**Walking legs for gait research**

**Who and why**
- A university robotics laboratory tests walking patterns on real hardware. It needs a pair of robot legs with a pelvis and no upper body. The lab builds and repairs them itself.

**What it must do**
- Twelve powered axes, six to a leg.
- Walk on level floors at 15 mm/s or more for an hour without rests, in steps of 50 mm with 15 mm of foot lift.
- Travel from the straight leg: hip turn and all sideways tilts 25° each way, hip and ankle pitch 40° each way, knee 80°.
- Report angle, load and temperature of every joint to the lab's computer.

**Size and mass**
- Store on a shelf 650 mm high, 300 mm wide and 300 mm deep, legs straight.
- At most 4 kg, so that one person can handle it.

**Lab interfaces**
- 12 V, 20 A bench supply and a USB computer, both off board.
- An overhead safety line with two 4 mm cords and 40 mm of slack.
- Dry room, 15 to 30 °C.

**Loads and safety**
- Landing on one foot: 65 N.
- A caught fall: 165 N on each cord.
- A stop at the operator's hand cuts drive power. No single fault in its cord may start the robot or defeat the stop.

**Service**
- A failed drive is changed with hand tools, without cutting or splicing a wire.

**Volume, cost and maker**
- 5 robots a year.
- Parts under €7,000 a robot.
- The maker is a university prototype workshop. It has no budget for dedicated tooling, and its machines take pieces up to 250 mm long.

## Design

**What one standing leg has to hold**

At 15 mm/s I can walk statically, with the weight always over a sole. Speed is then easy and holding torque decides the drives. My first mass budget is 2.9 kg, but the parts add up to about 3.3 kg, so I carry 3.3 kg through the loads.

The worst joint is the hip's sideways tilt on one foot. The pelvis (0.75 kg) hangs 58 mm from the standing hip, the other yoke (0.15 kg) 116 mm, and the swinging leg (1.15 kg), which leans outward, about 149 mm. That makes 0.232 kg m, or 2.3 N m, and 2.4 N m in a turn.

The knee bends enough in the walk to stand 55 mm off the line from hip to ankle: 27 N × 55 mm = 1.5 N m at most. The ankle sees about 33 N × 30 mm = 1.0 N m in pitch and 33 N × 25 mm = 0.8 N m in roll. Hip pitch needs about 0.6 N m, and up to 1 N m with the other leg a step ahead. Hip yaw lifts no weight while the pelvis is level.

I choose a 12 V bus servo of 126 g with 6 N m stall, 1.2 N m for steady duty and 378°/s. It contains reducer, driver and absolute encoder, and reports angle, load and temperature. The fastest knee move, 31° in 0.3 s, needs about 100°/s.

Only the standing hip and knee exceed 1.2 N m, and only briefly. The next larger servo, 8.4 N m at stall, would be good for about 1.7 N m steadily. That still doesn't hold a one-leg stance, and twelve of them add 0.3 kg. I keep the smaller one and shape the gait to it: each 60 mm step takes 3.3 s, of which 0.6 s is on one foot. One type of servo on all axes but hip pitch also serves the cost target, with one spare on the shelf for those ten.

**Crossed axes, to stay under the shelf**

Roll and pitch could be stacked, one servo below the other. With both cases upright, that adds a servo's length, 61 mm, at the hip and again at the ankle. The robot would grow from 569 mm to about 691 mm with straight legs, and miss the shelf. So I cross the two axes. The roll servo sits 44.5 mm ahead and the pitch servo hangs behind it, joined by a milled aluminium frame. A bent sheet bracket behind the pitch servo carries the roll axis' idler. In the model the same block still serves hip and ankle, four in all.

Every roll and pitch joint is a fork, driven by a horn on one side and carried by an idler on the other. No servo shaft carries a leg in overhang.

The thigh is 192 mm between axes. The hip's roll servo sweeps 78 mm of that and the knee servo stands 48 mm above its axis; the rest is room for leads. The shank is 198 mm. The ankle lies 58 mm up: the block's lowest corner swings on a 51 mm radius, then come 2 mm of clearance, a 3.5 mm floor and a 1.5 mm rubber sole.

Close hips keep the roll moment down. At 116 mm spacing, the front corners of two yokes turned 30° inward each reach 54 mm of the 58 mm they have. The feet are 111 mm wide with 4 mm between them. On one foot the weight falls about 25 mm inside the ankle, and the sole reaches 48 mm.

**A separate bearing for yaw**

Yaw can't be a fork, because the leg hangs from one side of the servo. Left to the servo's 8 mm shaft, the 2.3 N m would bend it at every step. A double-row angular contact bearing, 30 × 42 × 10 mm, takes it instead. A turned hub sits in the bearing, between horn and yoke. The bearing sits in a turned sleeve that is glued into the pelvis floor with 0.2 mm of epoxy all round. The hub is screwed to the horn while the epoxy is wet, so the horn sets the bearing's height and axis, and print error doesn't load it.

**Shells that carry the load**

At ten thighs a year a mould never pays. The printed pieces come to about 1.06 kg; the same shapes in aluminium would add some 1.5 kg and break the 4 kg limit. So links, feet and pelvis are filament prints that also house the leads. Thigh, shank and foot are ABS, about a fifth lighter than PETG, because they swing. Pelvis, cover and yokes are PETG, which prints flat under the yaw bearings. The longest piece is the shank, at 229 mm.

Thigh and shank are printed lying down, so the layers run along the limb. The yoke lies on its side, so they run round its fork. Curved skins are 1.6 mm, and the plastic thickens at cheeks and rims.

The weak point of a print is the screw ring. I drill the holes to 2.55 mm in a jig, so that the M2.5 screws work as pins. At stall each of seven screws takes 6 N m / (7 × 11 mm) = 78 N, which is 7.8 MPa on 4 mm of plastic. Play is 0.025 mm at 11 mm, or 0.13° each way.

**Leads, supply and stop**

Chaining the servos would save wire, but six of them at rated torque draw 6 × 0.8 = 4.8 A, and the small plugs take 3 A. Each servo therefore gets its own lead, socket and resettable fuse, with no splice. Five of each leg's six leads leave through a slot in the pelvis floor. Those of knee and ankle run inside the thigh, and the ankle's two pass behind the knee servo and lie coiled in the calf to give the knee slack.

Supply, USB and stop come down from overhead to three sockets in the pelvis cover, clear of the floor in a fall. Four stalled servos draw 16.4 A of the 20 A, or 18.6 A if two of them are the larger hip pitch servos, at 5.2 A each.

The stop breaks both ends of a relay's coil circuit. The relay is pulled in by a flush start button and then holds itself through both stop contacts. The cord's cores are ordered so that an open core or a short between neighbours drops the relay. A short across a diagonal bridges only one contact, and the other still stops. With the relay out no core is live, so no fault in the cord starts the robot.

**Assembly and service**

The four servo blocks are built on the bench. Yaw servos, hubs and yokes go into the pelvis, then the power board. Each leg is assembled from the thigh down: fork mouths are grooved so that a link slides over the servo hubs and is then screwed. The legs are hung in the yokes, the last leads plugged, the last ties drawn, and the controller board and cover fitted last. Replacing a yaw bearing means breaking its bond, which I accept.

**Check against the brief**

- Twelve axes: met.
- Speed, step and lift: met in the planned gait, at 18 mm/s, 60 mm and 20 mm against 15 mm/s, 50 mm and 15 mm.
- An hour without rests: to be tested. I estimate 0.9 N m rms at the hip roll against 1.2 N m.
- Travel: met, with 30° for yaw and roll, 45° for pitch and 90° at the knee against 25°, 40° and 80°. The feet stand so close that the other leg must step aside first for yaw and roll.
- Reporting: met by the servos.
- Shelf: met, at 569 mm high, 226 mm wide and about 245 mm deep with the lead loops, in 650 × 300 × 300 mm.
- Mass: met by estimate, at 3.3 kg of 4 kg.
- Supply and USB: met in the walk, at about 7 A of the 20 A. Four stalled servos leave the other eight 3.6 A, or 1.4 A with the larger pair, and the walk gives those eight about 4.7 A. So the supply can sag even then, and a torque limit in the controller has to be worked out; USB keeps the logic alive.
- Room: met as to dryness, which allows unsealed joints. How warm the servos run at 30 °C is to be tested; they let go at 65 °C, about 15 °C under PETG's glass transition, and whether its screw rings creep there is to be tested too.
- Landing at 65 N: missed at a full step. 37.5 mm ahead of the ankle it asks 2.4 N m of the ankle's pitch drive, but it then lies about 101 mm ahead of the hip, whose pitch drive would need 6.6 N m and stalls at 6 N m. The landing foot stands about 60 mm outside its hip, which asks 3.9 N m of the hip's roll drive, 65% of stall. The printed foot is to be tested. Before release both hip pitch drives must become the 8.4 N m servo, which gives the 6.6 N m at 79% of stall. It is bulkier, so the hip block no longer matches the ankle's and has to be worked out anew with the thigh's fork; the pair adds 0.05 kg, and its stall puts 10.9 MPa on the screw ring.
- Cords: 4 mm cord passes the 6 mm eyes, and with the 40 mm of slack set in the starting crouch, the planned squat of 32 mm below it stays within the slack. The 165 N pulls across the pelvis' print layers, so it is to be tested.
- Stop: met for single faults in the cord, but missed for a welded relay contact, which leaves the drives live; the bench supply's switch is the backup. Before release a second relay must break the servo rail in series with the first, and the start button must pull in neither while one is stuck closed. How each relay proves to the start circuit that it has let go, and where both stand on the power board, has to be worked out. Until both are built and tried, nobody works beside powered legs.
- Changing a drive: met for roll, pitch and knee. Ties are cut, wires aren't. A new yaw servo has to fit the bearing bonded at the old horn's height; how far horns differ, and whether shims are needed, must be worked out before release.
- Cost: not costed. The parts list has to be priced against the €7,000 before release. One servo type on ten axes, prints without tooling and repeated blocks serve it.
- Workshop's 250 mm: met, at 229 mm.
- Five a year without dedicated tooling: met. There are no moulds or dies, only simple jigs.

The trade-offs are plain. A held one-leg stance is over the hip's steady rating, so the controller must set the foot down when a servo reports 55 °C. There are no brakes, so the legs fold when power is cut and the overhead line has to catch them, which stays open until the eyes have held their 165 N. The standing hip gives by about 1°, which the gait adds back. The model still has the 6 N m servos at hip pitch, and lacks the second relay and the start button's interlock. Its two boards are bare plates: the first relay, fuses, sockets and controller circuit still have to be laid out.

design.py (build123d, millimetres) builds the pieces and their assembly, and ends with product, the parts list, where each made piece names the folder of its shop programs. Part 1 of 2:

FILE: design.py
import math
from collections import defaultdict
from functools import cache

from build123d import *


# Skeleton. The toes point to -y, +x is the robot's left.
HIP_X = 58  # half the spacing of the legs
THIGH, SHANK = 192, 198  # from axis to axis
ANKLE_Z = 58
THIGH_LEAN, SHANK_LEAN = 22, 21  # the crouch in which it stands
YAW_RANGE, ROLL_RANGE, PITCH_RANGE, KNEE_RANGE = 30, 30, 45, 90  # from the straight leg

# Bus servo, MX-64: output along z, long end toward -y
SERVO_W, SERVO_HEAD, SERVO_TAIL, SERVO_CORNER = 40.2, 13, 48.1, 4.5
SERVO_FACE, SERVO_FLANGE, FLANGE_T = 20.5, 17, 6  # raised face and flange from the middle plane
RAISED_W, RAISED_TAIL, WAIST_W = 28.6, 42.5, 32
SIDE_X, TOP_ROW, MID_ROW, LOW_ROW = 17.3, 4, -18, -40  # M2.5 holes along the flange's sides; the captive nuts in them are drawn as threads
TAIL_X, TAIL_ROW = 11, -45.3  # and at its end
SOCKET_ROW = -29
PLUG_W, PLUG_T, PLUG_L, PLUG_END, PLUG_GRIP = 9.9, 4.9, 7.5, 17, 0.04  # Molex 5264, three pins at 2.5 mm
HORN_FACE, HORN_D, HORN_T, HORN_PCD, HUB_D, HUB_H = 24, 28, 4, 22, 10, 2
SHAFT_D = 8  # output shaft and idler boss
IDLER_BEARING = (SHAFT_D, 14, 4)  # MF148, flanged
IDLER_FLANGE_D, IDLER_FLANGE_T, IDLER_FLOAT = 15.6, 0.8, 0.3  # the idler gives way by its float as a fork slides on
YAW_BEARING = (30, 42, 10)  # 3806: its two rows of angular contact take the leg's tilting moment

# Fastening
M25, M25_CLEAR, M25_CBORE, CBORE_L = 2.5, 2.9, 5.4, 22  # the heads are sunk
M25_FIT = 2.55  # drilled to the screws' own size in a jig: they clock a link to its horn, and carry the torque as pins
WASHER_D, WASHER_T = 5, 0.5  # ISO 7092, captive on the M2.5 screws that bear on plastic
M3, M3_CLEAR, M3_SINK = 3, 3.4, 6.8
INSERT_D, INSERT_L, INSERT_HOLE, BOSS_D = 4, 6, 8, 9
TIE_W, TIE_T, TIE_POST, TIE_HEAD = 2.5, 1, 2.7, (4.5, 3.5, 4)  # cable tie, round a post so thick
FLAT, WIRE, LEAD, LEAD_PITCH, SUPPLY_WIRE = 1.4, 1.4, 3, 3.2, 2.3  # 3 x 0.4 mm2 flat, one such wire, the three sleeved, sleeves side by side, AWG 16
RING_GRIP, NOSE_GRIP = 4, 6  # plastic under the washers of a horn's screws, and in the yoke's thick front cheek
GROOVE_W, GROOVE_H, FLARE = HUB_D + 0.4, HUB_H + 0.4, 4  # passes the hub as a fork slides on
LEAD_IN, LEAD_L, EDGE_BREAK, POCKET_PLAY, WALL, CORNER_R = 0.6, 2, 0.3, 0.3, 3, 2

# Prints
HIP_PLASTIC, LEG_PLASTIC = "PETG", "ABS"  # the one prints flat under the yaw bearings, the other keeps the swinging leg light
SKIN, SKIN_RUN = 1.6, 40  # the curved shells between rims, cheeks and floors are four beads thick; a limb's wall runs out into them over that length

# Block of two crossed servos, about the point where their axes meet
ROLL_Y = -44.5  # middle plane of the roll servo
FRAME_Y0, FRAME_T, FRAME_W, FRAME_TOP = ROLL_Y + SERVO_FLANGE, 5.5, 41, 8
BRIDGE_T, BRIDGE_LOW, FRAME_R = 1.8, -8, 2.5
HIP_TIE_ROW, ANKLE_TIE_ROW = (TOP_ROW + MID_ROW) / 2, SOCKET_ROW  # a block's leads are tied to its frame, at a notch of the servo's flange
FLANGE_GAP = 2 * SERVO_FLANGE + 0.2  # between ears or legs that take a servo, and spring onto it
EAR_L, EAR_END, EAR_LEAD = 8, RAISED_W / 2 + 0.3, 0.3
RAISED_GAP, WINDOW_LOW, PILOT_D = RAISED_W + 2 * POCKET_PLAY, -RAISED_TAIL - POCKET_PLAY, SHAFT_D + 0.2  # room for a servo's raised face and boss
BRACKET_T, BRACKET_R, BRACKET_Y, BRACKET_Z, BRACKET_CORNER, BRACKET_HOLE = 1.52, 1.52, 24.5, (-23, 9), 2, 6.2
STUB_COLLAR_D, STUB_COLLAR, STUB_STEM, STUB_TAPPED = 10, 0.6, 9.5, 7.5
STUB_THREAD, STUB_PITCH, STUB_RUN_OUT, STUB_SEAT, STUB_BORE = 6, 1, 1.5, SHAFT_D - 0.03, 2.5  # M6; the idler's bearing floats on the seat
STUB_KEY, STUB_SOCKET, STUB_KEY_L, STUB_KEY_DRILLED = 3, 3.06, 3.5, 4.5  # a hex key holds the stub against its lock nut
FRONT_SEAT = ROLL_Y - HORN_FACE
STUB_Y = BRACKET_Y + BRACKET_T
REAR_SEAT = STUB_Y + STUB_COLLAR + IDLER_FLOAT + HORN_T

# Pelvis, about the point midway between the hips
PELVIS_W, PELVIS_FRONT, PELVIS_WIDEST, PELVIS_BACK, PELVIS_FULL = 226, -97, -26, 46, (3.5, 2.4)
PELVIS_Z0, PELVIS_Z1 = 46, 111
PELVIS_ROWS = [(46, 13), (48, 8.5), (52, 4.7), (58, 1.9), (66, 0.3), (76, 0), (86, 0.5), (94, 3), (101, 7.5), (106, 12.6), (109, 17), (111, 21.5)]  # z, drawn in by
FLOOR_T = 3.3
COVER_T, COVER_IN, COVER_LEDGE, LEDGE_T, COVER_PLAY = 3.2, 23.5, 3, 2.4, 0.3
COVER_SCREWS, COVER_LUG, LUG_REACH = [(x * side, y) for x, y in ((50, -65), (83, -46), (22, 15)) for side in (-1, 1)], 10, 12
EYE_X, EYE_Y, EYE_BORE, EYE_R, EYE_DROP, EYE_WEB = 86, PELVIS_WIDEST, 6, 8, 4, 4  # a sunk lifting eye at each end of the top: a U-shaped tunnel for the sling's 4 mm cord
EYE_IN, EYE_W, EYE_DEEP = EYE_X - EYE_BORE / 2 - WALL, 2 * (EYE_R + WALL) + EYE_BORE, EYE_DROP + EYE_R + EYE_BORE / 2 + WALL  # its boss
RACE_Z, YAW_SEAT = 46.2, 56.1  # underside of the yaw bearing, and face of the yaw horn
YAW_GRIP, BOND_GAP = 5.1, 0.4  # plastic under the yaw servo's screws, and the epoxy round the sleeve
SLEEVE_D, SLEEVE_BORE, SLEEVE_LIP_D, SLEEVE_L = 44, YAW_BEARING[1] + 0.03, 39, YAW_BEARING[2] + 1.2  # the yaw bearing stands against the lip, and retaining compound holds it when the leg hangs
SEAT_TOP, PLINTH_Z, SEAT_WALL, PLINTH_RIM, PLINTH_HOLLOW, PLINTH_HOLLOW_Y, RIM_END = 57.1, 59.2, 2.4, 2, (24.6, 16), -32.5, -22
VENTS, VENT_PITCH, VENT_L, VENT_W, VENT_Y = 7, 8, 36, 3, -38
PANEL_Y, PANEL_PITCH = 4, 30  # the tether comes down to three sockets in the cover, where no fall strikes its plugs
STOP_D, SUPPLY_D, USB_D, PANEL_PLAY, USB_DEEP = 12, 20, 12, 0.5, 18
# GX sockets: thread, its length, flange, its thickness, body and solder cups behind the panel, bore, pins, their size and their circle
STOP_SOCKET, SUPPLY_SOCKET = (STOP_D, 9.5, 15, 2, 6.5, 3.5, 9.6, 4, 1, 5.4), (SUPPLY_D, 13, 24, 2.5, 8.5, 5, 17, 4, 2, 11)
START_X, START_Y = -63, -56  # the start button, flush in the cover and clear of the plugs
START_D, START_PITCH, START_THREAD_L, START_DEEP, START_HEAD, START_NUT = 12, 0.75, 12, 18, (14, 1.5), (14, 3)
START_TAB, START_TAB_PITCH, PLUNGER_D, PLUNGER_Z, PLUNGER_TRAVEL = (0.5, 2.2, 5), 5, 9, (-1, 1.8), 1.5
SLOT_Y, SLOT_W, SLOT_L = 20, 32, 14  # the leads leave here, between the sweeps of the yokes' tails
RIB_Y, RIB_TOP, RIB_TIE_X, RIB_TIE_Z = SLOT_Y + SLOT_L / 2, 58, 8, 53.5  # and are tied to a rib behind it
PELVIS_BUNDLE, THIGH_BUNDLE, BLOCK_BUNDLE = [(wide * LEAD_PITCH, deep * LEAD_PITCH) for wide, deep in ((3, 2), (3, 1), (2, 1))]  # room in the ties
BOARD_T, BOARD_W, BOARD_Z, STANDOFF_L = 1.6, 68, 57.7, 30
BOARD_FRONT, POWER_L, CONTROL_L = -68, 78, 46
BOARD_HOLE_D, BOARD_HOLE_IN, BOARD_R = 3.2, 4.5, 2
STACK_HOLES = [(side * (BOARD_W / 2 - BOARD_HOLE_IN), BOARD_FRONT + y) for y in (BOARD_HOLE_IN, CONTROL_L - BOARD_HOLE_IN) for side in (-1, 1)]
REAR_HOLE = (0, 5.5)
BOARD_POSTS = [*STACK_HOLES, REAR_HOLE]
BUS_COLUMNS, BUS_ROWS = (15.5, 27.5), (6, -4.3, -14.6)  # sockets on the power board, Molex 5267, one for each servo
BUS_SOCKETS = {side: dict(zip(("hip roll", "hip pitch", "knee", *("ankle roll", "ankle pitch")[::side], "hip yaw"), [(side * x, y) for y in BUS_ROWS for x in BUS_COLUMNS])) for side in (1, -1)}
INLET_AT, INLET_PITCH, STOP_PLUG_AT, STOP_PITCH = (0, -7), 3.96, (0, -19.5), 2.5  # JST VH with four pins, JST XH with six
STOP_PINS, START_PINS = (1, 2, 3, 5), (4, 6)  # the XH plug's pins that go to the stop socket, in order round it, and to the start button
LINK_AT, MODULE_X = (-14, -61.5), 13
PLUG_HIGH, STOP_HIGH, INLET_HIGH, MODULE_HIGH = 7.5, 9.8, 16.5, 4  # where the wires leave, above a board

# Hip yoke, about the hip's centre
YOKE_W, YOKE_FRONT, YOKE_BACK, YOKE_TOP = 41, -79, 41, PELVIS_Z0 - 1
BEAM_LOW, RIB_LOW, RIB_W = 35, 30, 29
YOKE_NOSE, YOKE_NOSE_R, CHEEK_LOW, CHEEK_R, CHEEK_BLEND, NOTCH_H = 4.5, 4, -19, 7, 1.8, 3.5
REAR_CHEEK_W, REAR_CHEEK_T, BEAM_GRIP = 38, 7, 5

# Yaw hub, between horn and yoke
SPIGOT_D, SPIGOT_L, SHOULDER_D, SHOULDER_T = YAW_BEARING[0] - 0.03, YAW_SEAT - RACE_Z, 33, RACE_Z - YOKE_TOP  # a seat for retaining compound
BOSS_PILOT_D, RECESS_D, RECESS_L, DRILL_POINT = GROOVE_W - 0.5, HUB_D + 0.1, 2.5, 118
HUB_HOLE = 2.7  # ISO 273 fine, for M2.5

# Thigh, about the hip's centre: z, half width, front, back
THIGH_ROWS = [(20, 34, -40, 44), (0, 35, -41, 45), (-20, 36, -42, 45), (-40, 37, -42, 45), (-58, 38, -42, 45), (-75, 38.5, -42, 44), (-90, 38, -41.5, 42.5),
              (-105, 37, -39, 39), (-120, 35, -34.5, 34), (-135, 33, -31, 30.5), (-150, 32.5, -31, 30.5), (-166, 32.5, -31.5, 30.5), (-183, 32.5, -32, 30.5)]
LIMB_FULL = (2.3, 2.3)
HIP_FORK, HIP_FORK_L, HIP_CHEEK_R, HIP_CHEEK_COVE = 55, 52, 18, 5
THIGH_FRONT_CUT = [(-29, -66), (-48, -76)]  # y, z: clears the roll servo's corner
THIGH_BACK_CUT = [(29, -37), (48, -46)]
KNEE_FLAT, KNEE_FLAT_TOP, KNEE_COVE, LIP_R = 21.8, -137, 6, 2
THIGH_ROOM = [(HIP_FORK / 2, -10), (HIP_FORK / 2, -20), (31, -45), (32, -76), (48, -110), (48, -118), (18, -139)]  # x, z
THIGH_THIN = (-THIGH, -95)  # the wall is a skin between these heights
KNEE_PLAY = 0.5  # the servo is screwed to the wall on its horn's side, and stands so far off the other
LEAD_WAY_W, LEAD_WAY_Y, LEAD_WAY_TOP, PLUG_WINDOW = 14, 27.5, -122, (16, 20, 4)
LEAD_HOLE, LEAD_HOLE_AT = (16, 20, 5), (13, -64)
THIGH_TIE_AT, THIGH_TIE_LEAN = (0, 39.6, -95), 12

# Shank, about the knee: z, half width, front, back
SHANK_ROWS = [(14, 33, -41, 32), (2, 34, -40.5, 32), (-10, 34, -39, 30.5), (-23, 33, -35.5, 27.5), (-36, 31, -32.5, 25), (-50, 30, -31, 24.5), (-65, 31, -33, 26.5),
              (-82, 33, -34.5, 29), (-100, 34, -34, 29.5), (-118, 32.5, -32, 28), (-134, 31, -29, 26), (-152, 30.5, -27, 24.5), (-172, 31, -28, 27), (-194, 32, -30, 30), (-216, 32, -30, 30)]
SHANK_FORK, CUP_R, BLUNT = 2 * HORN_FACE + 1.2, 1.5, 1
KNEE_NOTCH, KNEE_NOTCH_R = -35, 8  # lets the knee fold
ARCH_Z, ARCH_R, ARCH_TILT, TAPER_Z, ANKLE_CHEEK_R = -125, 16, 5, -148, 17
SHANK_ROOM = [(SHANK_FORK / 2, 16), (SHANK_FORK / 2, -58), (36, -82), (36, -96), (22.6, -122), (22.6, ARCH_Z - ARCH_R)]  # x, z
SHANK_THIN = (-82, -23)  # the wall is a skin between the cup's rim and the arch

# Left foot, about the point on the floor under the ankle: z, sides and heel drawn in by, length of the toe
FOOT_INNER, FOOT_OUTER, FOOT_WIDEST, HEEL, TOE_LEAN, FOOT_FULL = -56, 55, -75, 45, -11, (2.5, 3.2)
SOLE_T, SOLE_IN, FOOT_FLOOR, RIM_Z = 1.5, 0.5, 3.5, 36
FOOT_ROWS = [(SOLE_T, 7.7, 76), (5, 3.6, 81.5), (11, 0.8, 85.5), (18, 0, 87), (25, 0.2, 84), (31, 1.2, 75.5), (36, 3.3, 62), (40, 6.3, 45), (42.6, 9.5, 27), (44, 12.5, 11)]
LUG_W, LUG_ROOT_W, LUG_TOP, LUG_FRONT, LUG_R, LUG_BLEND, LUG_COVE = 42, 52, 16, -76.5, 4, 1.5, 4
REAR_LUG_W, REAR_LUG_T, INSTEP_Y, INSTEP_COVE = 38, 6.5, -74.5, 6

LOW = (Align.CENTER, Align.CENTER, Align.MIN)
HIGH = (Align.CENTER, Align.CENTER, Align.MAX)
UP, DOWN, AHEAD, BEHIND, LEFT, RIGHT = (0, 0, 1), (0, 0, -1), (0, -1, 0), (0, 1, 0), (1, 0, 0), (-1, 0, 0)


def facing(origin, out, up):
    """A place whose z points along out and whose y points along up."""
    return Plane(origin, x_dir=Vector(up).cross(Vector(out)), z_dir=out).location


def pairs(*rows):
    """The servo's flange holes in these rows."""
    return [(side * (TAIL_X if row == TAIL_ROW else SIDE_X), row) for row in rows for side in (-1, 1)]


def ring(full=False):
    """The holes of a horn; in a fork the first lies over the hub's groove, and takes no screw."""
    return [(HORN_PCD / 2 * math.sin(k * math.pi / 4), HORN_PCD / 2 * math.cos(k * math.pi / 4)) for k in range(0 if full else 1, 8)]


def oval(z, x0, x1, y0, widest, y1, full, lean=0):
    """A closed outline at height z. full: 2 an ellipse, more is squarer, for front and back; lean shifts the front tip."""
    points = []
    for k in range(32):
        c, s = -math.sin(k * math.pi / 16), math.cos(k * math.pi / 16)
        n = full[s > 0]
        r = (abs(c) ** n + abs(s) ** n) ** (-1 / n)
        points.append(((x0 + x1 + (x1 - x0) * r * c) / 2 + lean * min(r * s, 0) ** 2, widest + r * s * (y1 - widest if s > 0 else widest - y0), z))
    return Wire([Edge.make_spline(points, periodic=True, parameters=list(range(33)))])


def limb(rows):
    """The outside of thigh or shank, or the room in it."""
    return Solid.make_loft([oval(z, -half, half, y0, (y0 + y1) / 2, y1, LIMB_FULL) for z, half, y0, y1 in rows])


def hollow(rows, thin):
    """Rows of the room in a limb, whose wall thins to the skin between two heights."""
    away = [min(max(thin[0] - z, z - thin[1], 0) / SKIN_RUN, 1) for z, *_ in rows]
    walls = [SKIN + (WALL - SKIN) * math.sin(share * math.pi / 2) ** 2 for share in away]
    return [(z, half - wall, y0 + wall, y1 - wall) for (z, half, y0, y1), wall in zip(rows, walls)]


def pelvis_outline(z, drawn_in):
    return oval(z, drawn_in - PELVIS_W / 2, PELVIS_W / 2 - drawn_in, PELVIS_FRONT + drawn_in, PELVIS_WIDEST, PELVIS_BACK - drawn_in, PELVIS_FULL)


def foot_outline(z, drawn_in, toe):
    return oval(z, FOOT_INNER + drawn_in, FOOT_OUTER - drawn_in, FOOT_WIDEST - toe, FOOT_WIDEST, HEEL - drawn_in, FOOT_FULL, TOE_LEAN * toe / FOOT_ROWS[3][2])


def inside(rows, wall):
    """Rows (z, drawn in by) of a face that lies one wall further in."""
    out = []
    for k, (z, drawn_in) in enumerate(rows):
        (za, a), (zb, b) = rows[max(k - 1, 0)], rows[min(k + 1, len(rows) - 1)]
        slope = math.atan2(b - a, zb - za)
        out.append((z - wall * math.sin(slope), drawn_in + wall * math.cos(slope)))
    return out


def brick(x, y, z):
    """A box between the bounds x, y and z."""
    return Solid.make_box(abs(x[1] - x[0]), abs(y[1] - y[0]), abs(z[1] - z[0]), Plane((min(x), min(y), min(z))))


def curves(builder, low, high):
    """The edges that the last cut left in a limb's skin, between two heights."""
    return [e for e in builder.edges(Select.LAST).filter_by(GeomType.BSPLINE) if low < e.center().Z < high]


def about(width):
    return -width / 2, width / 2


@cache
def horn_seat(mouth, full=False, groove=GROOVE_H, grip=RING_GRIP):
    """What a cheek leaves free for a horn or idler whose face is z = 0: fitted holes with counterbores, and the hub's groove, which opens at y = mouth."""
    with BuildPart() as seat:
        with Locations(*ring(full)):
            Cylinder(M25_FIT / 2, grip, align=LOW)
        with Locations(*[(x, y, grip) for x, y in ring(full)]):
            Cylinder(M25_CBORE / 2, CBORE_L, align=LOW)
        with BuildSketch(Plane.XY.offset(-1)):
            Circle(GROOVE_W / 2)
            if mouth:
                half, start = GROOVE_W / 2, mouth - 1
                Polygon((-half, 0), (half, 0), (half, start), (half + FLARE, start + FLARE), (-half - FLARE, start + FLARE), (-half, start), align=None)
        extrude(amount=groove + 1)
    return seat.part


@cache
def horn_pad(height):
    """The raised face on the inside of a cheek; its flank leads the horn in."""
    with BuildPart() as pad:
        Cone(HORN_D / 2 + 0.5, HORN_D / 2 + 0.5 + min(height, 2), height, align=LOW)
    return pad.part


@cache
def tie_way(width, post=TIE_POST):
    """Two slots for a cable tie, and the post of that thickness between them, whose face is y = 0."""
    slot, high = TIE_T + POCKET_PLAY, TIE_W + 2 * POCKET_PLAY
    with BuildPart() as slots:
        add(brick(about(width + 2 * slot), (-post - TIE_HEAD[1], LEAD), about(high)))
        add(brick(about(width), (-post, 0), about(high)), mode=Mode.SUBTRACT)
    return slots.part


def fork(z, way):
    """The seats of horn and idler in a pitch fork, with the grooves open along way."""
    return [facing((side * HORN_FACE, 0, z), (side, 0, 0), way) for side in (1, -1)]


def roll_fork(z, way):
    return [facing((0, FRONT_SEAT, z), AHEAD, way), facing((0, REAR_SEAT, z), BEHIND, way)]


# Where horns, idlers and servos sit in the links
HIP_SEATS, KNEE_SEATS, ANKLE_SEATS = fork(0, UP), fork(0, UP), fork(-SHANK, DOWN)
YOKE_SEATS, FOOT_SEATS = roll_fork(0, DOWN), roll_fork(ANKLE_Z, UP)
YAW_HORN, YOKE_HUB = [facing((0, 0, z), DOWN, BEHIND) for z in (YAW_SEAT, YOKE_TOP)]
YAW_SERVO = facing((0, 0, YAW_SEAT + HORN_FACE), DOWN, BEHIND)
ROLL_SERVO, PITCH_SERVO = facing((0, ROLL_Y, 0), AHEAD, UP), facing((0, 0, 0), LEFT, UP)
KNEE_SERVO = facing((0, 0, -THIGH), LEFT, DOWN)
COVER_Z = PELVIS_Z1 - COVER_T
STOP_AT, SUPPLY_AT, USB_AT = [Pos(x, PANEL_Y, COVER_T) for x in (-PANEL_PITCH, 0, PANEL_PITCH)]  # on the cover
START_AT = Pos(START_X, START_Y, COVER_T)
YAW_HOLES, KNEE_HOLES, FRAME_HOLES, FRAME_TIE_HOLES = pairs(LOW_ROW, TAIL_ROW), pairs(MID_ROW, LOW_ROW, TAIL_ROW), pairs(MID_ROW, TAIL_ROW), pairs(HIP_TIE_ROW, ANKLE_TIE_ROW)
KNEE_SCREWS = [facing((KNEE_FLAT, y, -THIGH - row), LEFT, UP) for y, row in KNEE_HOLES]
PELVIS_TIES = {side: facing((side * RIB_TIE_X, RIB_Y, RIB_TIE_Z), UP, AHEAD) for side in (1, -1)}
THIGH_TIE = Pos(THIGH_TIE_AT) * Rot(-THIGH_TIE_LEAN, 0, 0) * facing((0, 0, 0), UP, AHEAD)
FRAME_TIE_Y = FRAME_Y0 + FRAME_T / 2


def eye_bosses(play=0):
    """The plan of the lifting eyes' bosses, which run out into the pelvis' end walls."""
    with BuildSketch() as plan:
        with Locations(*[(side * PELVIS_W / 2, EYE_Y) for side in (1, -1)]):
            RectangleRounded(PELVIS_W - 2 * (EYE_IN - play), EYE_W + 2 * play, WALL + play)
    return plan.sketch


def eye_tunnel():
    """The cord's way round the bar of a lifting eye; both mouths are chamfered, and open at z = 0."""
    with BuildPart() as tunnel:
        with BuildSketch(Plane.XY.offset(-EYE_DROP)):
            with Locations((0, -EYE_R)):
                Circle(EYE_BORE / 2)
        revolve(axis=Axis((0, 0, -EYE_DROP), LEFT), revolution_arc=180)
        with GridLocations(0, 2 * EYE_R, 1, 2):
            Cylinder(EYE_BORE / 2, EYE_DROP, align=HIGH)
            Cone(EYE_BORE / 2, EYE_BORE / 2 + LEAD_IN, LEAD_IN, align=HIGH)
    return tunnel.part


def make_pelvis():
    floor, ledge, flange = PELVIS_Z0 + FLOOR_T, COVER_Z, YAW_SEAT + HORN_FACE - SERVO_FLANGE
    seat = (SLEEVE_D + BOND_GAP) / 2
    hips, bosses, tunnel = [(-HIP_X, 0), (HIP_X, 0)], eye_bosses(), eye_tunnel()
    with BuildPart() as room:
        add(Solid.make_loft([pelvis_outline(*row) for row in inside(PELVIS_ROWS, SKIN)]))
        add(brick(about(PELVIS_W), (PELVIS_FRONT, PELVIS_BACK), (floor, ledge - LEDGE_T)), mode=Mode.INTERSECT)
        extrude(Face(pelvis_outline(ledge - 2 * WALL, COVER_IN + COVER_LEDGE)), 3 * WALL, dir=UP)  # opening
        with BuildSketch(Plane.XY.offset(ledge)):  # lugs for the cover's screws
            for x, y in COVER_SCREWS:
                out = Vector(x, 0) if abs(x) > HIP_X else Vector(0, y)
                SlotCenterPoint(Vector(x, y) + out.normalized() * LUG_REACH, (x, y), BOSS_D)
        extrude(amount=-COVER_LUG, mode=Mode.SUBTRACT)
        extrude(Face(pelvis_outline(ledge, COVER_IN)), 2 * COVER_T, dir=UP)  # rebate for the cover
        # bosses of the lifting eyes, each on a web that ties it to the floor and the yaw servo's plinth
        extrude(Pos(0, 0, PELVIS_Z1) * bosses, EYE_DEEP, both=True, mode=Mode.SUBTRACT)
        for side in (1, -1):
            add(brick((side * EYE_IN, side * PELVIS_W / 2), (EYE_Y - EYE_WEB / 2, EYE_Y + EYE_WEB / 2), (PELVIS_Z0, ledge)), mode=Mode.SUBTRACT)
    with BuildPart() as pelvis:
        add(Solid.make_loft([pelvis_outline(*row) for row in PELVIS_ROWS]))
        add(room.part, mode=Mode.SUBTRACT)
        with Locations(*[(side * EYE_X, EYE_Y, PELVIS_Z1) for side in (1, -1)]):
            add(tunnel, mode=Mode.SUBTRACT)
        # posts for the boards, and the inserts' holes
        with Locations(*[(x, y, floor - 1) for x, y in BOARD_POSTS]):
            Cylinder(BOSS_D / 2, BOARD_Z - floor + 1, align=LOW)
        with Locations(*[(x, y, BOARD_Z) for x, y in BOARD_POSTS], *[(x, y, ledge) for x, y in COVER_SCREWS]):
            Hole(INSERT_D / 2, INSERT_HOLE)
        # collars for the yaw bearings, and plinths under the yaw servos' flanges
        with BuildSketch(Plane.XY.offset(floor - 1)):
            with Locations(*hips):
                Circle(seat + SEAT_WALL)
        extrude(amount=SEAT_TOP - floor + 1)
        with BuildSketch(Plane.XY.offset(floor - 1)):
            with Locations(*hips):
                with Locations((0, -(SERVO_TAIL + PLINTH_RIM) / 2)):
                    RectangleRounded(SERVO_W + 2 * PLINTH_RIM, SERVO_TAIL + PLINTH_RIM, WALL)
        extrude(amount=flange - floor + 1)
        for x, _ in hips:  # room for the servo's raised face, and for its horn to swing in
            add(brick((x - RAISED_GAP / 2, x + RAISED_GAP / 2), (WINDOW_LOW, 0), (PLINTH_Z, flange)), mode=Mode.SUBTRACT)
            add(brick((x - SERVO_W / 2 - PLINTH_RIM, x + SERVO_W / 2 + PLINTH_RIM), (RIM_END, 0), (SEAT_TOP, flange)), mode=Mode.SUBTRACT)
        with BuildSketch(Plane.XY.offset(floor)):  # the plinth is hollow between its screws
            with Locations(*[(x, PLINTH_HOLLOW_Y) for x, _ in hips]):
                RectangleRounded(*PLINTH_HOLLOW, WALL)
        extrude(amount=PLINTH_Z - floor, mode=Mode.SUBTRACT)
        # seats of the yaw bearings' sleeves: they go right through, so that the servo's horn alone sets the bearing's height
        with Locations(*[facing((x, y, PELVIS_Z0), DOWN, BEHIND) for x, y in hips]):
            CounterSinkHole(seat, seat + LEAD_IN, flange - PELVIS_Z0, counter_sink_angle=90)
        with Locations(*[facing((hip + x, y, PELVIS_Z0), DOWN, BEHIND) for hip, _ in hips for x, y in YAW_HOLES]):
            CounterBoreHole(M25_CLEAR / 2, M25_CBORE / 2, flange - YAW_GRIP - PELVIS_Z0, flange - PELVIS_Z0)
        # way out for the leads, with the rib for their ties
        add(brick(about(SLOT_W + WALL), (RIB_Y, RIB_Y + TIE_POST), (floor - 1, RIB_TOP)))
        with Locations(*PELVIS_TIES.values()):
            add(tie_way(PELVIS_BUNDLE[0]), mode=Mode.SUBTRACT)
        with BuildSketch(Plane.XY.offset(PELVIS_Z0)):
            with Locations((0, SLOT_Y)):
                RectangleRounded(SLOT_W, SLOT_L, WALL)
        extrude(amount=FLOOR_T, mode=Mode.SUBTRACT)
    return pelvis.part


def make_yaw_sleeve():
    """Takes the yaw bearing from z = 0, up to its lip."""
    outside, bore, lip, width = SLEEVE_D / 2, SLEEVE_BORE / 2, SLEEVE_LIP_D / 2, YAW_BEARING[2]
    with BuildPart() as sleeve:
        with BuildSketch(Plane.XZ):
            Polygon((bore + EDGE_BREAK, 0), (outside - EDGE_BREAK, 0), (outside, EDGE_BREAK), (outside, SLEEVE_L), (lip, SLEEVE_L), (lip, width), (bore, width), (bore, EDGE_BREAK), align=None)
        revolve(axis=Axis.Z)
    return sleeve.part


def make_cover():
    notches = eye_bosses(COVER_PLAY)
    with BuildPart() as cover:
        extrude(Face(pelvis_outline(0, COVER_IN + COVER_PLAY)), COVER_T, dir=UP)
        extrude(notches, COVER_T, mode=Mode.SUBTRACT)  # it takes none of the sling's load, and lifts off while the robot hangs
        with Locations(*[(x, y, COVER_T) for x, y in COVER_SCREWS]):
            CounterSinkHole(M3_CLEAR / 2, M3_SINK / 2, counter_sink_angle=90)
        for spot, d in ((STOP_AT, STOP_D), (SUPPLY_AT, SUPPLY_D), (USB_AT, USB_D), (START_AT, START_D)):
            with Locations(spot):
                Hole((d + PANEL_PLAY) / 2)
        with BuildSketch():  # vents over the boards
            with Locations((0, VENT_Y)):
                with GridLocations(VENT_PITCH, 0, VENTS, 1):
                    SlotOverall(VENT_L, VENT_W, rotation=90)
        extrude(amount=COVER_T, mode=Mode.SUBTRACT)
    return cover.part


def make_yoke():
    with BuildPart() as plan:
        with BuildSketch(Plane.XY.offset(CHEEK_LOW - EDGE_BREAK)) as outline:
            with BuildLine():
                nose = ThreePointArc((-YOKE_W / 2, YOKE_FRONT + YOKE_NOSE), (0, YOKE_FRONT), (YOKE_W / 2, YOKE_FRONT + YOKE_NOSE))
                Polyline(nose @ 1, (YOKE_W / 2, YOKE_BACK), (-YOKE_W / 2, YOKE_BACK), nose @ 0)
            make_face()
            fillet(outline.vertices().group_by(Axis.Y)[0], YOKE_NOSE_R)
            fillet(outline.vertices().group_by(Axis.Y)[-1], CORNER_R)
        extrude(amount=YOKE_TOP - CHEEK_LOW + 2)
        fillet(plan.edges().group_by(Axis.Z)[0], CHEEK_BLEND)  # the cheeks' ends are rounded
    with BuildPart() as yoke:
        with BuildSketch(Plane.XZ.offset(-YOKE_BACK)):  # beam, with its keel
            Polygon((-YOKE_W / 2, YOKE_TOP), (-YOKE_W / 2, BEAM_LOW), (-RIB_W / 2, RIB_LOW), (RIB_W / 2, RIB_LOW), (YOKE_W / 2, BEAM_LOW), (YOKE_W / 2, YOKE_TOP), align=None)
        extrude(amount=YOKE_BACK - FRONT_SEAT)
        for y, width, thick in ((FRONT_SEAT, YOKE_W, FRONT_SEAT - YOKE_FRONT + 1), (REAR_SEAT + REAR_CHEEK_T, REAR_CHEEK_W, REAR_CHEEK_T)):  # cheeks
            with BuildSketch(Plane.XZ.offset(-y)) as cheek:
                with Locations((0, (YOKE_TOP + CHEEK_LOW) / 2)):
                    Rectangle(width, YOKE_TOP - CHEEK_LOW)
                fillet(cheek.vertices().group_by(Axis.Y)[0], CHEEK_R)
            extrude(amount=thick)
        for y, way in ((FRONT_SEAT, 1), (REAR_SEAT, -1)):  # lead-in at the mouth of the fork
            with BuildSketch(Plane.YZ):
                Polygon((y, CHEEK_LOW), (y, CHEEK_LOW + LEAD_L), (y - way * LEAD_IN, CHEEK_LOW), align=None)
            extrude(amount=YOKE_W, both=True, mode=Mode.SUBTRACT)
        add(plan.part, mode=Mode.INTERSECT)
        with Locations(YOKE_HUB):
            add(horn_seat(0, True, grip=BEAM_GRIP), mode=Mode.SUBTRACT)
        for seat, full, grip in zip(YOKE_SEATS, (True, False), (NOSE_GRIP, RING_GRIP)):
            with Locations(seat):
                add(horn_seat(-CHEEK_LOW, full, grip=grip), mode=Mode.SUBTRACT)
        add(brick(about(GROOVE_W), (YOKE_FRONT - 1, FRONT_SEAT), (CHEEK_LOW, CHEEK_LOW + NOTCH_H)), mode=Mode.SUBTRACT)
    return yoke.part


def make_yaw_hub():
    """Carries the yaw bearing. Its face z = 0 lies on the yoke, and its recess takes the horn's hub."""
    top, seat, boss, recess = SHOULDER_T + SPIGOT_L, SPIGOT_D / 2, BOSS_PILOT_D / 2, RECESS_D / 2
    with BuildPart() as hub:
        with BuildSketch(Plane.XZ):
            Polygon((0, -HUB_H), (boss - EDGE_BREAK, -HUB_H), (boss, EDGE_BREAK - HUB_H), (boss, 0), (SHOULDER_D / 2, 0), (SHOULDER_D / 2, SHOULDER_T), (seat, SHOULDER_T),
                    (seat, top - LEAD_IN), (seat - LEAD_IN, top), (recess, top), (recess, top - RECESS_L), (0, top - RECESS_L - recess / math.tan(math.radians(DRILL_POINT / 2))), align=None)
        revolve(axis=Axis.Z)
        with Locations(*[(x, y, top) for x, y in ring(True)]):
            Hole(HUB_HOLE / 2)
    return hub.part


def make_thigh():
    end, roof = THIGH_ROWS[-1][0], SERVO_TAIL + POCKET_PLAY - THIGH
    reach = THIGH_BACK_CUT[-1][0]
    with BuildPart() as room:
        add(limb(hollow(THIGH_ROWS, THIGH_THIN)))
        with BuildSketch(Plane.XZ):  # the cheeks stay solid, and run out into the wall
            Polygon(*[(side * x, z) for side in (1, -1) for x, z in THIGH_ROOM[::side]], align=None)
        extrude(amount=reach, both=True, mode=Mode.INTERSECT)
    with BuildPart() as thigh:
        add(limb(THIGH_ROWS))
        fillet(thigh.edges().group_by(Axis.Z)[0], LIP_R)
        with BuildSketch(Plane.YZ) as cheeks:  # the cheeks rise from the rim in coves, and their edges are rounded
            Polygon((-HIP_CHEEK_R, 0), *THIGH_FRONT_CUT, (-reach, end - 1), (reach, end - 1), *THIGH_BACK_CUT[::-1], (HIP_CHEEK_R, 0), align=None)
            Circle(HIP_CHEEK_R)
            fillet([v for v in cheeks.vertices() if abs(v.X) < reach - 1], HIP_CHEEK_COVE)
        extrude(amount=reach, both=True, mode=Mode.INTERSECT)
        fillet(curves(thigh, THIGH_FRONT_CUT[-1][1], HIP_CHEEK_R + 1), LIP_R)
        add(room.part, mode=Mode.SUBTRACT)
        rim = [e for e in curves(thigh, THIGH_FRONT_CUT[-1][1], THIGH_ROOM[1][1]) if cheeks.sketch.wire().distance_to((0, (e @ 0.5).Y, (e @ 0.5).Z)) < 0.01]
        chamfer(rim, EDGE_BREAK)  # the rim's inner edge, where the leads pass
        add(brick(about(HIP_FORK), about(HIP_FORK_L), (-HIP_CHEEK_R, 2 * HIP_CHEEK_R)), mode=Mode.SUBTRACT)
        with Locations(*HIP_SEATS):
            add(horn_pad(HIP_FORK / 2 - HORN_FACE))
            add(horn_seat(HIP_CHEEK_R), mode=Mode.SUBTRACT)
        # flats, pocket and windows for the knee servo
        with BuildSketch(Plane.XZ):
            with Locations(*[(side * (KNEE_FLAT + reach / 2), KNEE_FLAT_TOP - reach) for side in (1, -1)]):
                RectangleRounded(reach, 2 * reach, KNEE_COVE)
        extrude(amount=reach, both=True, mode=Mode.SUBTRACT)
        fillet(curves(thigh, end + LIP_R + 1, KNEE_FLAT_TOP + 1), LIP_R)
        with BuildSketch(Plane.XZ):
            near, far = SERVO_FLANGE, -SERVO_FLANGE - KNEE_PLAY
            Polygon((far, roof), (far, end + LEAD_L), (far - LEAD_IN, end), (near + LEAD_IN, end), (near, end + LEAD_L), (near, roof), align=None)
        extrude(amount=SERVO_W / 2 + POCKET_PLAY, both=True, mode=Mode.SUBTRACT)
        add(brick(about(2 * reach), about(RAISED_GAP), (end, RAISED_TAIL + POCKET_PLAY - THIGH)), mode=Mode.SUBTRACT)
        with Locations(*KNEE_SCREWS):
            Hole(M25_FIT / 2, KNEE_FLAT - SERVO_FLANGE)
        # the leads enter at the back, are tied to its wall and run down behind the knee servo, whose plug has a window
        add(brick(about(LEAD_WAY_W), (WAIST_W / 2, LEAD_WAY_Y), (end, LEAD_WAY_TOP)), mode=Mode.SUBTRACT)
        with BuildSketch(Plane.XZ):
            with Locations(LEAD_HOLE_AT):
                RectangleRounded(*LEAD_HOLE)
            with Locations((0, -THIGH - SOCKET_ROW)):
                RectangleRounded(*PLUG_WINDOW)
        extrude(amount=-reach, mode=Mode.SUBTRACT)
        with Locations(THIGH_TIE):
            add(tie_way(THIGH_BUNDLE[0], SKIN), mode=Mode.SUBTRACT)
    return thigh.part


def make_shank():
    top, reach = SHANK_ROWS[0][0], 50
    with BuildPart() as room:
        add(limb(hollow([(top + 1, *SHANK_ROWS[0][1:]), *SHANK_ROWS[1:]], SHANK_THIN)))
        with BuildSketch(Plane.XZ):  # the cheeks stay solid, and run out into the wall
            Polygon(*[(side * x, z) for side in (1, -1) for x, z in SHANK_ROOM[::side]], align=None)
        extrude(amount=reach, both=True, mode=Mode.INTERSECT)
    with BuildPart() as shank:
        add(limb(SHANK_ROWS))
        fillet(shank.edges().group_by(Axis.Z)[-1], CUP_R)
        with BuildSketch(Pos(0, 0, ARCH_Z) * Rot(90 + ARCH_TILT, 0, 0)):  # arch over the ankle, higher at the back
            with Locations((0, -2 * reach)):
                RectangleRounded(SHANK_FORK, 4 * reach, ARCH_R)
        extrude(amount=reach, both=True, mode=Mode.SUBTRACT)
        chamfer(curves(shank, SHANK_ROWS[-1][0] + 1, ARCH_Z + ARCH_R), BLUNT)
        with BuildSketch(Plane.XZ):  # hollow of the knee
            with Locations((0, KNEE_NOTCH + reach)):
                RectangleRounded(SHANK_FORK, 2 * reach, KNEE_NOTCH_R)
        extrude(amount=-reach, mode=Mode.SUBTRACT)
        chamfer(curves(shank, KNEE_NOTCH - 1, 0), BLUNT)
        with BuildSketch(Plane.YZ):  # the ankle cheeks end round
            Polygon((-reach, top + 1), (-reach, TAPER_Z), (-ANKLE_CHEEK_R, -SHANK), (ANKLE_CHEEK_R, -SHANK), (reach, TAPER_Z), (reach, top + 1), align=None)
            with Locations((0, -SHANK)):
                Circle(ANKLE_CHEEK_R)
        extrude(amount=reach, both=True, mode=Mode.INTERSECT)
        add(room.part, mode=Mode.SUBTRACT)
        for seats, mouth in ((KNEE_SEATS, top - LEAD_L - BLUNT / 2), (ANKLE_SEATS, ANKLE_CHEEK_R)):
            with Locations(*seats):
                add(horn_pad(SHANK_FORK / 2 - HORN_FACE))
                add(horn_seat(mouth), mode=Mode.SUBTRACT)
        split(bisect_by=Plane.XY.offset(top), keep=Keep.BOTTOM)
    return shank.part


@cache
def make_left_foot():
    floor, top = SOLE_T + FOOT_FLOOR, ANKLE_Z + LUG_TOP
    widest, crown = FOOT_ROWS[3][0], FOOT_ROWS[-1][0]
    with BuildPart() as room:
        add(Solid.make_loft([foot_outline(z - SKIN * math.sqrt(max(z - widest, 0) / (crown - widest)), drawn_in + SKIN, toe - SKIN) for z, drawn_in, toe in FOOT_ROWS]))
        split(bisect_by=Plane.XY.offset(floor))
        add(brick(about(REAR_LUG_W), (REAR_SEAT + 1, HEEL), (0, crown)), mode=Mode.SUBTRACT)  # the rear lug grows out of the heel
    with BuildPart() as foot:
        add(Solid.make_loft([foot_outline(*row) for row in FOOT_ROWS]))
        add(front_lug(floor - 1, top))
        fillet([e for e in foot.edges().filter_by_position(Axis.Z, crown - 0.1, crown + 0.1) if LUG_FRONT - 1 < e.center().Y < FRONT_SEAT - 1], LUG_COVE)  # the lug flows into the toe
        add(room.part, mode=Mode.SUBTRACT)
        with BuildSketch(Plane.YZ) as opening:  # open from the instep to the heel; the toe runs into the rim in a cove
            Polygon((INSTEP_Y, RIM_Z), (HEEL, RIM_Z), (HEEL, top), (INSTEP_Y, top), align=None)
            fillet(opening.vertices().sort_by_distance((INSTEP_Y, RIM_Z))[0], INSTEP_COVE)
        extrude(amount=FOOT_OUTER - FOOT_INNER, both=True, mode=Mode.SUBTRACT)
        add(front_lug(floor - 1, top))
        with BuildSketch(Plane.XZ.offset(-REAR_SEAT)) as lug:
            with Locations((0, (floor - 1 + top) / 2)):
                Rectangle(REAR_LUG_W, top - floor + 1)
            fillet(lug.vertices().group_by(Axis.Y)[-1], CORNER_R)
        extrude(amount=-REAR_LUG_T)
        for y, way in ((FRONT_SEAT, 1), (REAR_SEAT, -1)):  # lead-in at the mouth of the fork
            with BuildSketch(Plane.YZ):
                Polygon((y, top), (y, top - LEAD_L), (y - way * LEAD_IN, top), align=None)
            extrude(amount=LUG_ROOT_W / 2, both=True, mode=Mode.SUBTRACT)
        for seat, groove in zip(FOOT_SEATS, (FRONT_SEAT - LUG_FRONT + 1, GROOVE_H)):
            with Locations(seat):
                add(horn_seat(LUG_TOP, False, groove), mode=Mode.SUBTRACT)
    return foot.part


@cache
def front_lug(low, top):
    with BuildPart() as lug:
        for z, width in ((low, LUG_ROOT_W), (top, LUG_W)):
            with BuildSketch(Plane.XY.offset(z)) as plan:
                with Locations((0, (LUG_FRONT + FRONT_SEAT) / 2)):
                    Rectangle(width, FRONT_SEAT - LUG_FRONT)
                fillet(plan.vertices().group_by(Axis.Y)[0], LUG_R)
        loft(ruled=True)
        fillet([e for e in lug.edges().group_by(Axis.Z)[-1] if e.center().Y < FRONT_SEAT - 1], LUG_BLEND)
    return lug.part


def make_right_foot():
    with BuildPart() as foot:
        add(mirror(make_left_foot(), Plane.YZ, mode=Mode.PRIVATE))
    return foot.part


def make_sole():
    _, drawn_in, toe = FOOT_ROWS[0]
    with BuildPart() as sole:
        extrude(Face(foot_outline(0, drawn_in + SOLE_IN, toe - SOLE_IN)), SOLE_T, dir=UP)
    return sole.part


def make_pairing_frame():
    """Joins the two servos of a block. Its face z = 0 lies on the roll servo's rear flange, and its ears take the pitch servo."""
    ear_top = -EAR_END - FRAME_Y0
    with BuildPart() as frame:
        with BuildSketch() as outline:
            with Locations((0, (FRAME_TOP - SERVO_TAIL) / 2)):
                Rectangle(FRAME_W, FRAME_TOP + SERVO_TAIL)
            chamfer(outline.vertices().group_by(Axis.Y)[0], SERVO_TAIL + LOW_ROW - EAR_L / 2)
            with Locations((0, (BRIDGE_LOW + WINDOW_LOW) / 2)):
                RectangleRounded(RAISED_GAP, BRIDGE_LOW - WINDOW_LOW, FRAME_R, mode=Mode.SUBTRACT)
        extrude(amount=FRAME_T)
        add(brick(about(RAISED_GAP), (BRIDGE_LOW - FRAME_R, FRAME_TOP), (0, FRAME_T - BRIDGE_T)), mode=Mode.SUBTRACT)
        for side in (1, -1):
            for row in (TOP_ROW, LOW_ROW):
                add(brick((side * FLANGE_GAP / 2, side * FRAME_W / 2), (row - EAR_L / 2, row + EAR_L / 2), (FRAME_T, ear_top)))
        chamfer([e for e in frame.edges().group_by(Axis.Z)[-1].filter_by(Axis.Y) if abs(e.center().X) < FLANGE_GAP / 2 + 0.1], EAR_LEAD)
        with Locations((0, 0, FRAME_T)):
            Hole(PILOT_D / 2)  # pilot on the roll servo's idler boss
        with Locations(*[(x, y, FRAME_T) for x, y in FRAME_HOLES + FRAME_TIE_HOLES]):
            Hole(M25_CLEAR / 2, FRAME_T)
        with Locations(*[facing((FRAME_W / 2, row, -SIDE_X - FRAME_Y0), LEFT, UP) for row in (TOP_ROW, LOW_ROW)]):
            Hole(M25_CLEAR / 2, FRAME_W)
    return frame.part


def make_pivot_bracket():
    """Carries the roll axis' idler behind the pitch servo."""
    with BuildPart() as bracket:
        with BuildSketch(Plane.XY.offset(BRACKET_Z[0])):
            for grow, mode in ((BRACKET_T, Mode.ADD), (0, Mode.SUBTRACT)):
                with Locations((0, BRACKET_Y / 2)):
                    RectangleRounded(FLANGE_GAP + 2 * grow, BRACKET_Y + 2 * grow, BRACKET_R + grow, mode=mode)
            Rectangle(2 * FLANGE_GAP, 2 * EAR_END, mode=Mode.SUBTRACT)
        extrude(amount=BRACKET_Z[1] - BRACKET_Z[0])
        fillet(bracket.edges().filter_by(Axis.X).group_by(Axis.Y)[0], BRACKET_CORNER)
        with Locations(facing((0, STUB_Y, 0), BEHIND, UP)):
            Hole(BRACKET_HOLE / 2, BRACKET_T)
        with Locations(*[facing((FLANGE_GAP, SIDE_X, row), LEFT, UP) for row in (TOP_ROW, MID_ROW)]):
            Hole(M25_CLEAR / 2, 2 * FLANGE_GAP)
    return bracket.part


def make_pivot_stub():
    """Collar on z = 0, the bearing's seat above it, the threaded stem below; tapped M3 for the cap."""
    top, seat, stem = REAR_SEAT - STUB_Y, STUB_SEAT / 2, STUB_THREAD / 2
    with BuildPart() as stub:
        with BuildSketch(Plane.XZ):
            Polygon((STUB_BORE / 2, -STUB_STEM), (stem - 0.5, -STUB_STEM), (stem, 0.5 - STUB_STEM), (stem, 0), (STUB_COLLAR_D / 2, 0), (STUB_COLLAR_D / 2, STUB_COLLAR), (seat, STUB_COLLAR),
                    (seat, top - EDGE_BREAK), (seat - EDGE_BREAK, top), (M3 / 2, top), (M3 / 2, top - STUB_TAPPED), (STUB_BORE / 2, top - STUB_TAPPED), align=None)
        revolve(axis=Axis.Z)
        with Locations(facing((0, 0, -STUB_STEM), DOWN, BEHIND)):
            Hole(STUB_KEY / 2, STUB_KEY_DRILLED)
        with BuildSketch(Plane.XY.offset(-STUB_STEM)):
            RegularPolygon(STUB_SOCKET / 2, 6, major_radius=False)
        extrude(amount=STUB_KEY_L, mode=Mode.SUBTRACT)
    return stub.part


def board(length, holes):
    with BuildPart() as blank:
        with BuildSketch():
            with Locations((0, BOARD_FRONT + length / 2)):
                RectangleRounded(BOARD_W, length, BOARD_R)
            with Locations(*holes):
                Circle(BOARD_HOLE_D / 2, mode=Mode.SUBTRACT)
        extrude(amount=BOARD_T)
    return blank.part


def make_power_board():
    return board(POWER_L, BOARD_POSTS)


def make_controller_board():
    return board(CONTROL_L, STACK_HOLES)


# Bought parts

def make_servo_case():
    waist = SERVO_FLANGE - FLANGE_T
    with BuildSketch() as flange:
        with Locations((0, (SERVO_HEAD - SERVO_TAIL) / 2)):
            Rectangle(SERVO_W, SERVO_HEAD + SERVO_TAIL)
        chamfer(flange.vertices(), SERVO_CORNER)
        with Locations(*[(side * SERVO_W / 2, row) for side in (1, -1) for row in ((TOP_ROW + MID_ROW) / 2, SOCKET_ROW)]):
            RectangleRounded(SERVO_W - WAIST_W - 1, 12, 2, mode=Mode.SUBTRACT)  # the leads pass between the tabs
        with Locations(*pairs(TOP_ROW, MID_ROW, LOW_ROW, TAIL_ROW)):
            Circle(M25 / 2, mode=Mode.SUBTRACT)
    with BuildPart() as case:
        for side in (1, -1):
            extrude(Pos(0, 0, side * waist) * flange.sketch, FLANGE_T, dir=(0, 0, side))
        with BuildSketch() as middle:
            with Locations((0, (SERVO_HEAD - RAISED_TAIL - 1.5) / 2)):
                Rectangle(WAIST_W, SERVO_HEAD + RAISED_TAIL + 1.5)
            chamfer(middle.vertices(), 2)
        extrude(amount=waist, both=True)
        for side in (1, -1):
            with BuildSketch(Plane.XY.offset(side * SERVO_FLANGE)) as raised:
                with Locations((0, (SERVO_HEAD - RAISED_TAIL) / 2)):
                    RectangleRounded(RAISED_W, SERVO_HEAD + RAISED_TAIL, 3)
            extrude(amount=side * (SERVO_FACE - SERVO_FLANGE))
            with Locations((0, 0, side * SERVO_FACE)):  # horn and idler run in recesses
                Cylinder(HORN_D / 2 + 0.8, 2, mode=Mode.SUBTRACT)
        with Locations((0, SOCKET_ROW, SERVO_FACE)):  # field for the label
            Box(25, 16, 0.6, mode=Mode.SUBTRACT)
        with Locations((0, 0, SERVO_FACE)):  # bore of the output's bearing
            Hole(SHAFT_D / 2 + 0.05, 9)
        with Locations(facing((0, 0, 1 - SERVO_FACE), DOWN, BEHIND)):  # idler boss
            Cylinder(SHAFT_D / 2 + 0.8, HORN_FACE - HORN_T - IDLER_FLOAT - SERVO_FACE + 1, align=LOW)
            Cylinder(SHAFT_D / 2, HORN_FACE - SERVO_FACE + 1, align=LOW)
        with Locations(facing((0, 0, -HORN_FACE), DOWN, BEHIND)):
            Hole(M3 / 2, 8)
        with Locations(*[facing((x, y, -SERVO_FACE), DOWN, BEHIND) for x in (-10.5, 10.5) for y in (-17, -38)]):  # the case's own screws
            Hole(2, 1)
        for side in (1, -1):  # bus sockets, keyed
            add(brick((side * (PLUG_END - PLUG_L), side * SERVO_W), (SOCKET_ROW - PLUG_W / 2, SOCKET_ROW + PLUG_W / 2), about(PLUG_T - PLUG_GRIP)), mode=Mode.SUBTRACT)
            add(brick((side * (PLUG_END - PLUG_L), side * SERVO_W), (SOCKET_ROW - 2, SOCKET_ROW + 2), (0, PLUG_T / 2 + 0.8)), mode=Mode.SUBTRACT)
    return case.part

def make_servo_horn():
    """The output: its face is z = 0, with hub and centre screw above it and the shaft below."""
    with BuildPart() as horn:
        Cylinder(HORN_D / 2, HORN_T, align=HIGH)
        Cylinder(HUB_D / 2, HUB_H, align=LOW)
        chamfer(horn.edges().group_by(Axis.Z)[-1], 0.3)
        Cylinder(SHAFT_D / 2, 12, align=HIGH)
        with Locations(*ring(True)):
            Hole(M25 / 2, HORN_T)
        with BuildSketch(Plane.XY.offset(HUB_H)):
            Circle(3)
            Circle(2.4, mode=Mode.SUBTRACT)
            RegularPolygon(1, 6, major_radius=False)
        extrude(amount=-1.5, mode=Mode.SUBTRACT)
    return horn.part


def make_idler():
    with BuildPart() as idler:
        Cylinder(HORN_D / 2, HORN_T, align=HIGH)
        chamfer(idler.edges().group_by(Axis.Z)[-1], 0.3)
        CounterBoreHole(IDLER_BEARING[1] / 2, IDLER_FLANGE_D / 2 + 0.1, IDLER_FLANGE_T)
        with Locations(*ring(True)):
            Hole(M25 / 2, HORN_T)
    return idler.part


def make_idler_cap():
    with BuildPart() as cap:
        Cylinder(HUB_D / 2, HUB_H, align=LOW)
        with Locations((0, 0, HUB_H)):
            CounterSinkHole(M3_CLEAR / 2, 6.72 / 2, counter_sink_angle=90)
    return cap.part


def bearing_ring(size, outer, flange=False):
    bore, outside, width = size
    parting = bore / 2 + (outside - bore) * 0.18
    r0, r1 = (parting + 0.2, outside / 2) if outer else (bore / 2, parting)
    with BuildPart() as race:
        with BuildSketch(Plane.XZ) as section:
            Polygon((r0, 0), (r1, 0), (r1, width), (r0, width), align=None)
            chamfer(section.vertices().group_by(Axis.X)[-1 if outer else 0], 0.2)
            if flange:
                Polygon((r0, width - IDLER_FLANGE_T), (IDLER_FLANGE_D / 2, width - IDLER_FLANGE_T), (IDLER_FLANGE_D / 2, width), (r0, width), align=None)
        revolve(axis=Axis.Z)
    return race.part


def make_bus_plug():
    """Its wires leave at z = 0."""
    with BuildPart() as plug:
        Box(PLUG_W, PLUG_T, PLUG_L, align=HIGH)
        with Locations((0, PLUG_T / 2, 0)):  # key
            Box(3.6, 1.2, PLUG_L, align=HIGH)
        with GridLocations(2.5, 0, 3, 1):
            Box(1.8, 2, 3, align=HIGH, mode=Mode.SUBTRACT)
    return plug.part


def screw(kind, d, length, washer=0):
    """ISO 4762 cap, ISO 7380 button or ISO 10642 countersunk socket screw; a captive washer of that thickness lies under the head."""
    head, high, key = {("cap", 2.5): (4.5, 2.5, 2), ("button", 2.5): (4.7, 1.4, 1.5), ("button", 3): (5.7, 1.65, 2), ("sunk", 3): (6.72, 0, 2)}[kind, d]
    top = {"cap": [(head / 2, 0), (head / 2, high - 0.25), (head / 2 - 0.25, high)], "button": [(head / 2, 0), (head / 2, 0.15 * high), (0.42 * head, 0.55 * high), (0.25 * head, high)], "sunk": [(head / 2, 0)]}[kind]
    neck = (d - head) / 2 if kind == "sunk" else 0
    with BuildPart() as part:
        with BuildSketch(Plane.XZ):
            Polygon((0, -length), (d / 2 - 0.3, -length), (d / 2, 0.3 - length), (d / 2, neck), *top, (0, high), align=None)
        revolve(axis=Axis.Z)
        if washer:
            Cylinder(WASHER_D / 2, washer, align=HIGH)
        with BuildSketch(Plane.XY.offset(high)):
            RegularPolygon(key / 2, 6, major_radius=False)
        extrude(amount=-0.42 * d, mode=Mode.SUBTRACT)
    return part.part


def nut(d, flats, high):
    with BuildPart() as part:
        with BuildSketch():
            RegularPolygon(flats / 2, 6, major_radius=False)
            Circle(d / 2, mode=Mode.SUBTRACT)
        extrude(amount=high)
    return part.part


def make_lock_nut():
    """ISO 7040, M6."""
    with BuildPart() as lock_nut:
        add(nut(STUB_THREAD, 10, 5.2))
        with Locations((0, 0, 5.2)):
            Cone(4.7, 4, 1.8, align=LOW)
        Hole(STUB_THREAD / 2)
    return lock_nut.part


def cable_tie(bundle, post, head, back=TIE_POST):
    """As drawn tight round a post of that width, which reaches so far back from y = 0, and the bundle before it; its head lies "before", "behind" or "beside"."""
    width, deep = bundle
    wide, thick, high = TIE_HEAD
    with BuildPart() as tie:
        with BuildSketch(Plane.XY.offset(-TIE_W / 2)):
            half = [(post / 2, -back), *([(post / 2, 0), (width / 2, TIE_T)] if post < width else []), (width / 2, deep)]
            loop = Polygon(*half, *[(-x, y) for x, y in half[::-1]], align=None)
            offset(amount=TIE_T)
            add(loop, mode=Mode.SUBTRACT)
        extrude(amount=TIE_W)
        with Locations({"before": Pos(0, deep + thick / 2), "behind": Pos(0, -back - thick / 2 - POCKET_PLAY), "beside": Pos((width + thick) / 2, wide / 2) * Rot(0, 0, 90)}[head]):
            Box(wide, thick, high)
    return tie.part


def make_insert():
    with BuildPart() as insert:
        Cylinder(INSERT_D / 2, INSERT_L, align=HIGH)
        Hole(M3 / 2)
    return insert.part


def make_standoff():
    with BuildPart() as standoff:
        with BuildSketch():
            RegularPolygon(5.5 / 2, 6, major_radius=False)
        extrude(amount=STANDOFF_L)
        Cylinder(M3 / 2, 6, align=HIGH)
        with Locations((0, 0, STANDOFF_L)):
            Hole(M3 / 2, 8)
    return standoff.part


# Panel parts: the cover's top is z = 0
def gx_pins(size):
    """Where the solder cups of a GX socket end."""
    *_, body, cup, _, pins, _, circle = size
    return [Vector(0, circle / 2, -COVER_T - body - cup).rotate(Axis.Z, 360 / pins * (k + 0.5)) for k in range(pins)]


def gx_socket(size):
    """Its flange lies behind the panel."""
    d, front, flange, flange_t, body, cup, bore, _, pin, _ = size
    with BuildPart() as socket:
        with Locations((0, 0, -COVER_T - body)):
            Cylinder(d / 2, body + front, align=LOW)
        with Locations((0, 0, -COVER_T)):
            Cylinder(flange / 2, flange_t, align=HIGH)
        with Locations((0, 0, front - COVER_T)):
            Hole(bore / 2, front - 1)
        with Locations((0, bore / 2, 1 - COVER_T)):  # slot for the plug's key
            Box(0.13 * bore, 0.07 * bore, front - 1, align=LOW, mode=Mode.SUBTRACT)
        with Locations(*gx_pins(size)):
            Cylinder(pin / 2, cup + body + front - 2, align=LOW)
    return socket.part


def make_usb_socket():
    """USB Type-C receptacle (8.34 x 2.56) in an M12 body; its flange lies behind the panel."""
    with BuildPart() as socket:
        with Locations((0, 0, -USB_DEEP)):
            Cylinder(USB_D / 2, USB_DEEP + 4.5, align=LOW)
        with Locations((0, 0, -COVER_T)):
            Cylinder(8, 2, align=HIGH)
        with BuildSketch(Plane.XY.offset(4.5)):
            SlotOverall(8.34, 2.56)
            Rectangle(6.7, 0.7, mode=Mode.SUBTRACT)
        extrude(amount=-6.2, mode=Mode.SUBTRACT)
    return socket.part


def make_start_button():
    """Its head lies on the panel, and its two solder tabs point down."""
    head, high = START_HEAD
    with BuildPart() as button:
        Cylinder(head / 2, high, align=LOW)
        chamfer(button.edges().group_by(Axis.Z)[-1], 0.8)
        Cylinder(START_D / 2, START_THREAD_L, align=HIGH)
        Cylinder(START_D / 2 - 1, START_DEEP, align=HIGH)
        with Locations((0, 0, -START_DEEP)):
            with GridLocations(0, START_TAB_PITCH, 1, 2):
                Box(*START_TAB, rotation=(0, 0, 90), align=HIGH)
        with Locations((0, 0, high)):
            Hole(PLUNGER_D / 2 + 0.1, high - PLUNGER_Z[0] + PLUNGER_TRAVEL + 0.1)
    return button.part


def make_start_plunger():
    with BuildPart() as plunger:
        with Locations((0, 0, PLUNGER_Z[0])):
            Cylinder(PLUNGER_D / 2, PLUNGER_Z[1] - PLUNGER_Z[0], align=LOW)
        fillet(plunger.edges().group_by(Axis.Z)[-1], 0.25)
    return plunger.part


# Where the links stand
KNEE_AT = Vector(0, -SHANK * math.sin(math.radians(SHANK_LEAN)), ANKLE_Z + SHANK * math.cos(math.radians(SHANK_LEAN)))
HIP_AT = KNEE_AT + Vector(0, THIGH * math.sin(math.radians(THIGH_LEAN)), THIGH * math.cos(math.radians(THIGH_LEAN)))
PELVIS = Pos(HIP_AT)
SIDES = {"left": 1, "right": -1}

places, bodies, joins, joints, drives, cables = defaultdict(list), defaultdict(list), [], [], [], []


def links(side):
    """Places of one leg's hip, thigh, shank, ankle and foot."""
    out = Pos(side * HIP_X, 0, 0)
    return out * PELVIS, out * PELVIS * Rot(-THIGH_LEAN, 0, 0), out * Pos(KNEE_AT) * Rot(SHANK_LEAN, 0, 0), out * Pos(0, 0, ANKLE_Z), out


def point(place, at=(0, 0, 0)):
    return [round(v, 3) for v in (place * Pos(at)).position]


def way(place, along=UP):
    return [round(v, 5) for v in (place * Pos(along)).position - place.position]


def put(piece, body, *spots):
    """Places copies of a piece on a body, and gives their names."""
    first = len(places[piece]) + 1
    places[piece].extend(spots)
    names = [f"{piece}-{first + k}" for k in range(len(spots))]
    bodies[body].extend(names)
    return names


def step(names, place, travel, along=UP):
    return {"put": names, "from": way(place, along), "travel": travel}


def fit(piece, body, spots, travel=20):
    """The step that brings these copies in along their own z."""
    return step(put(piece, body, *spots), spots[0], travel)
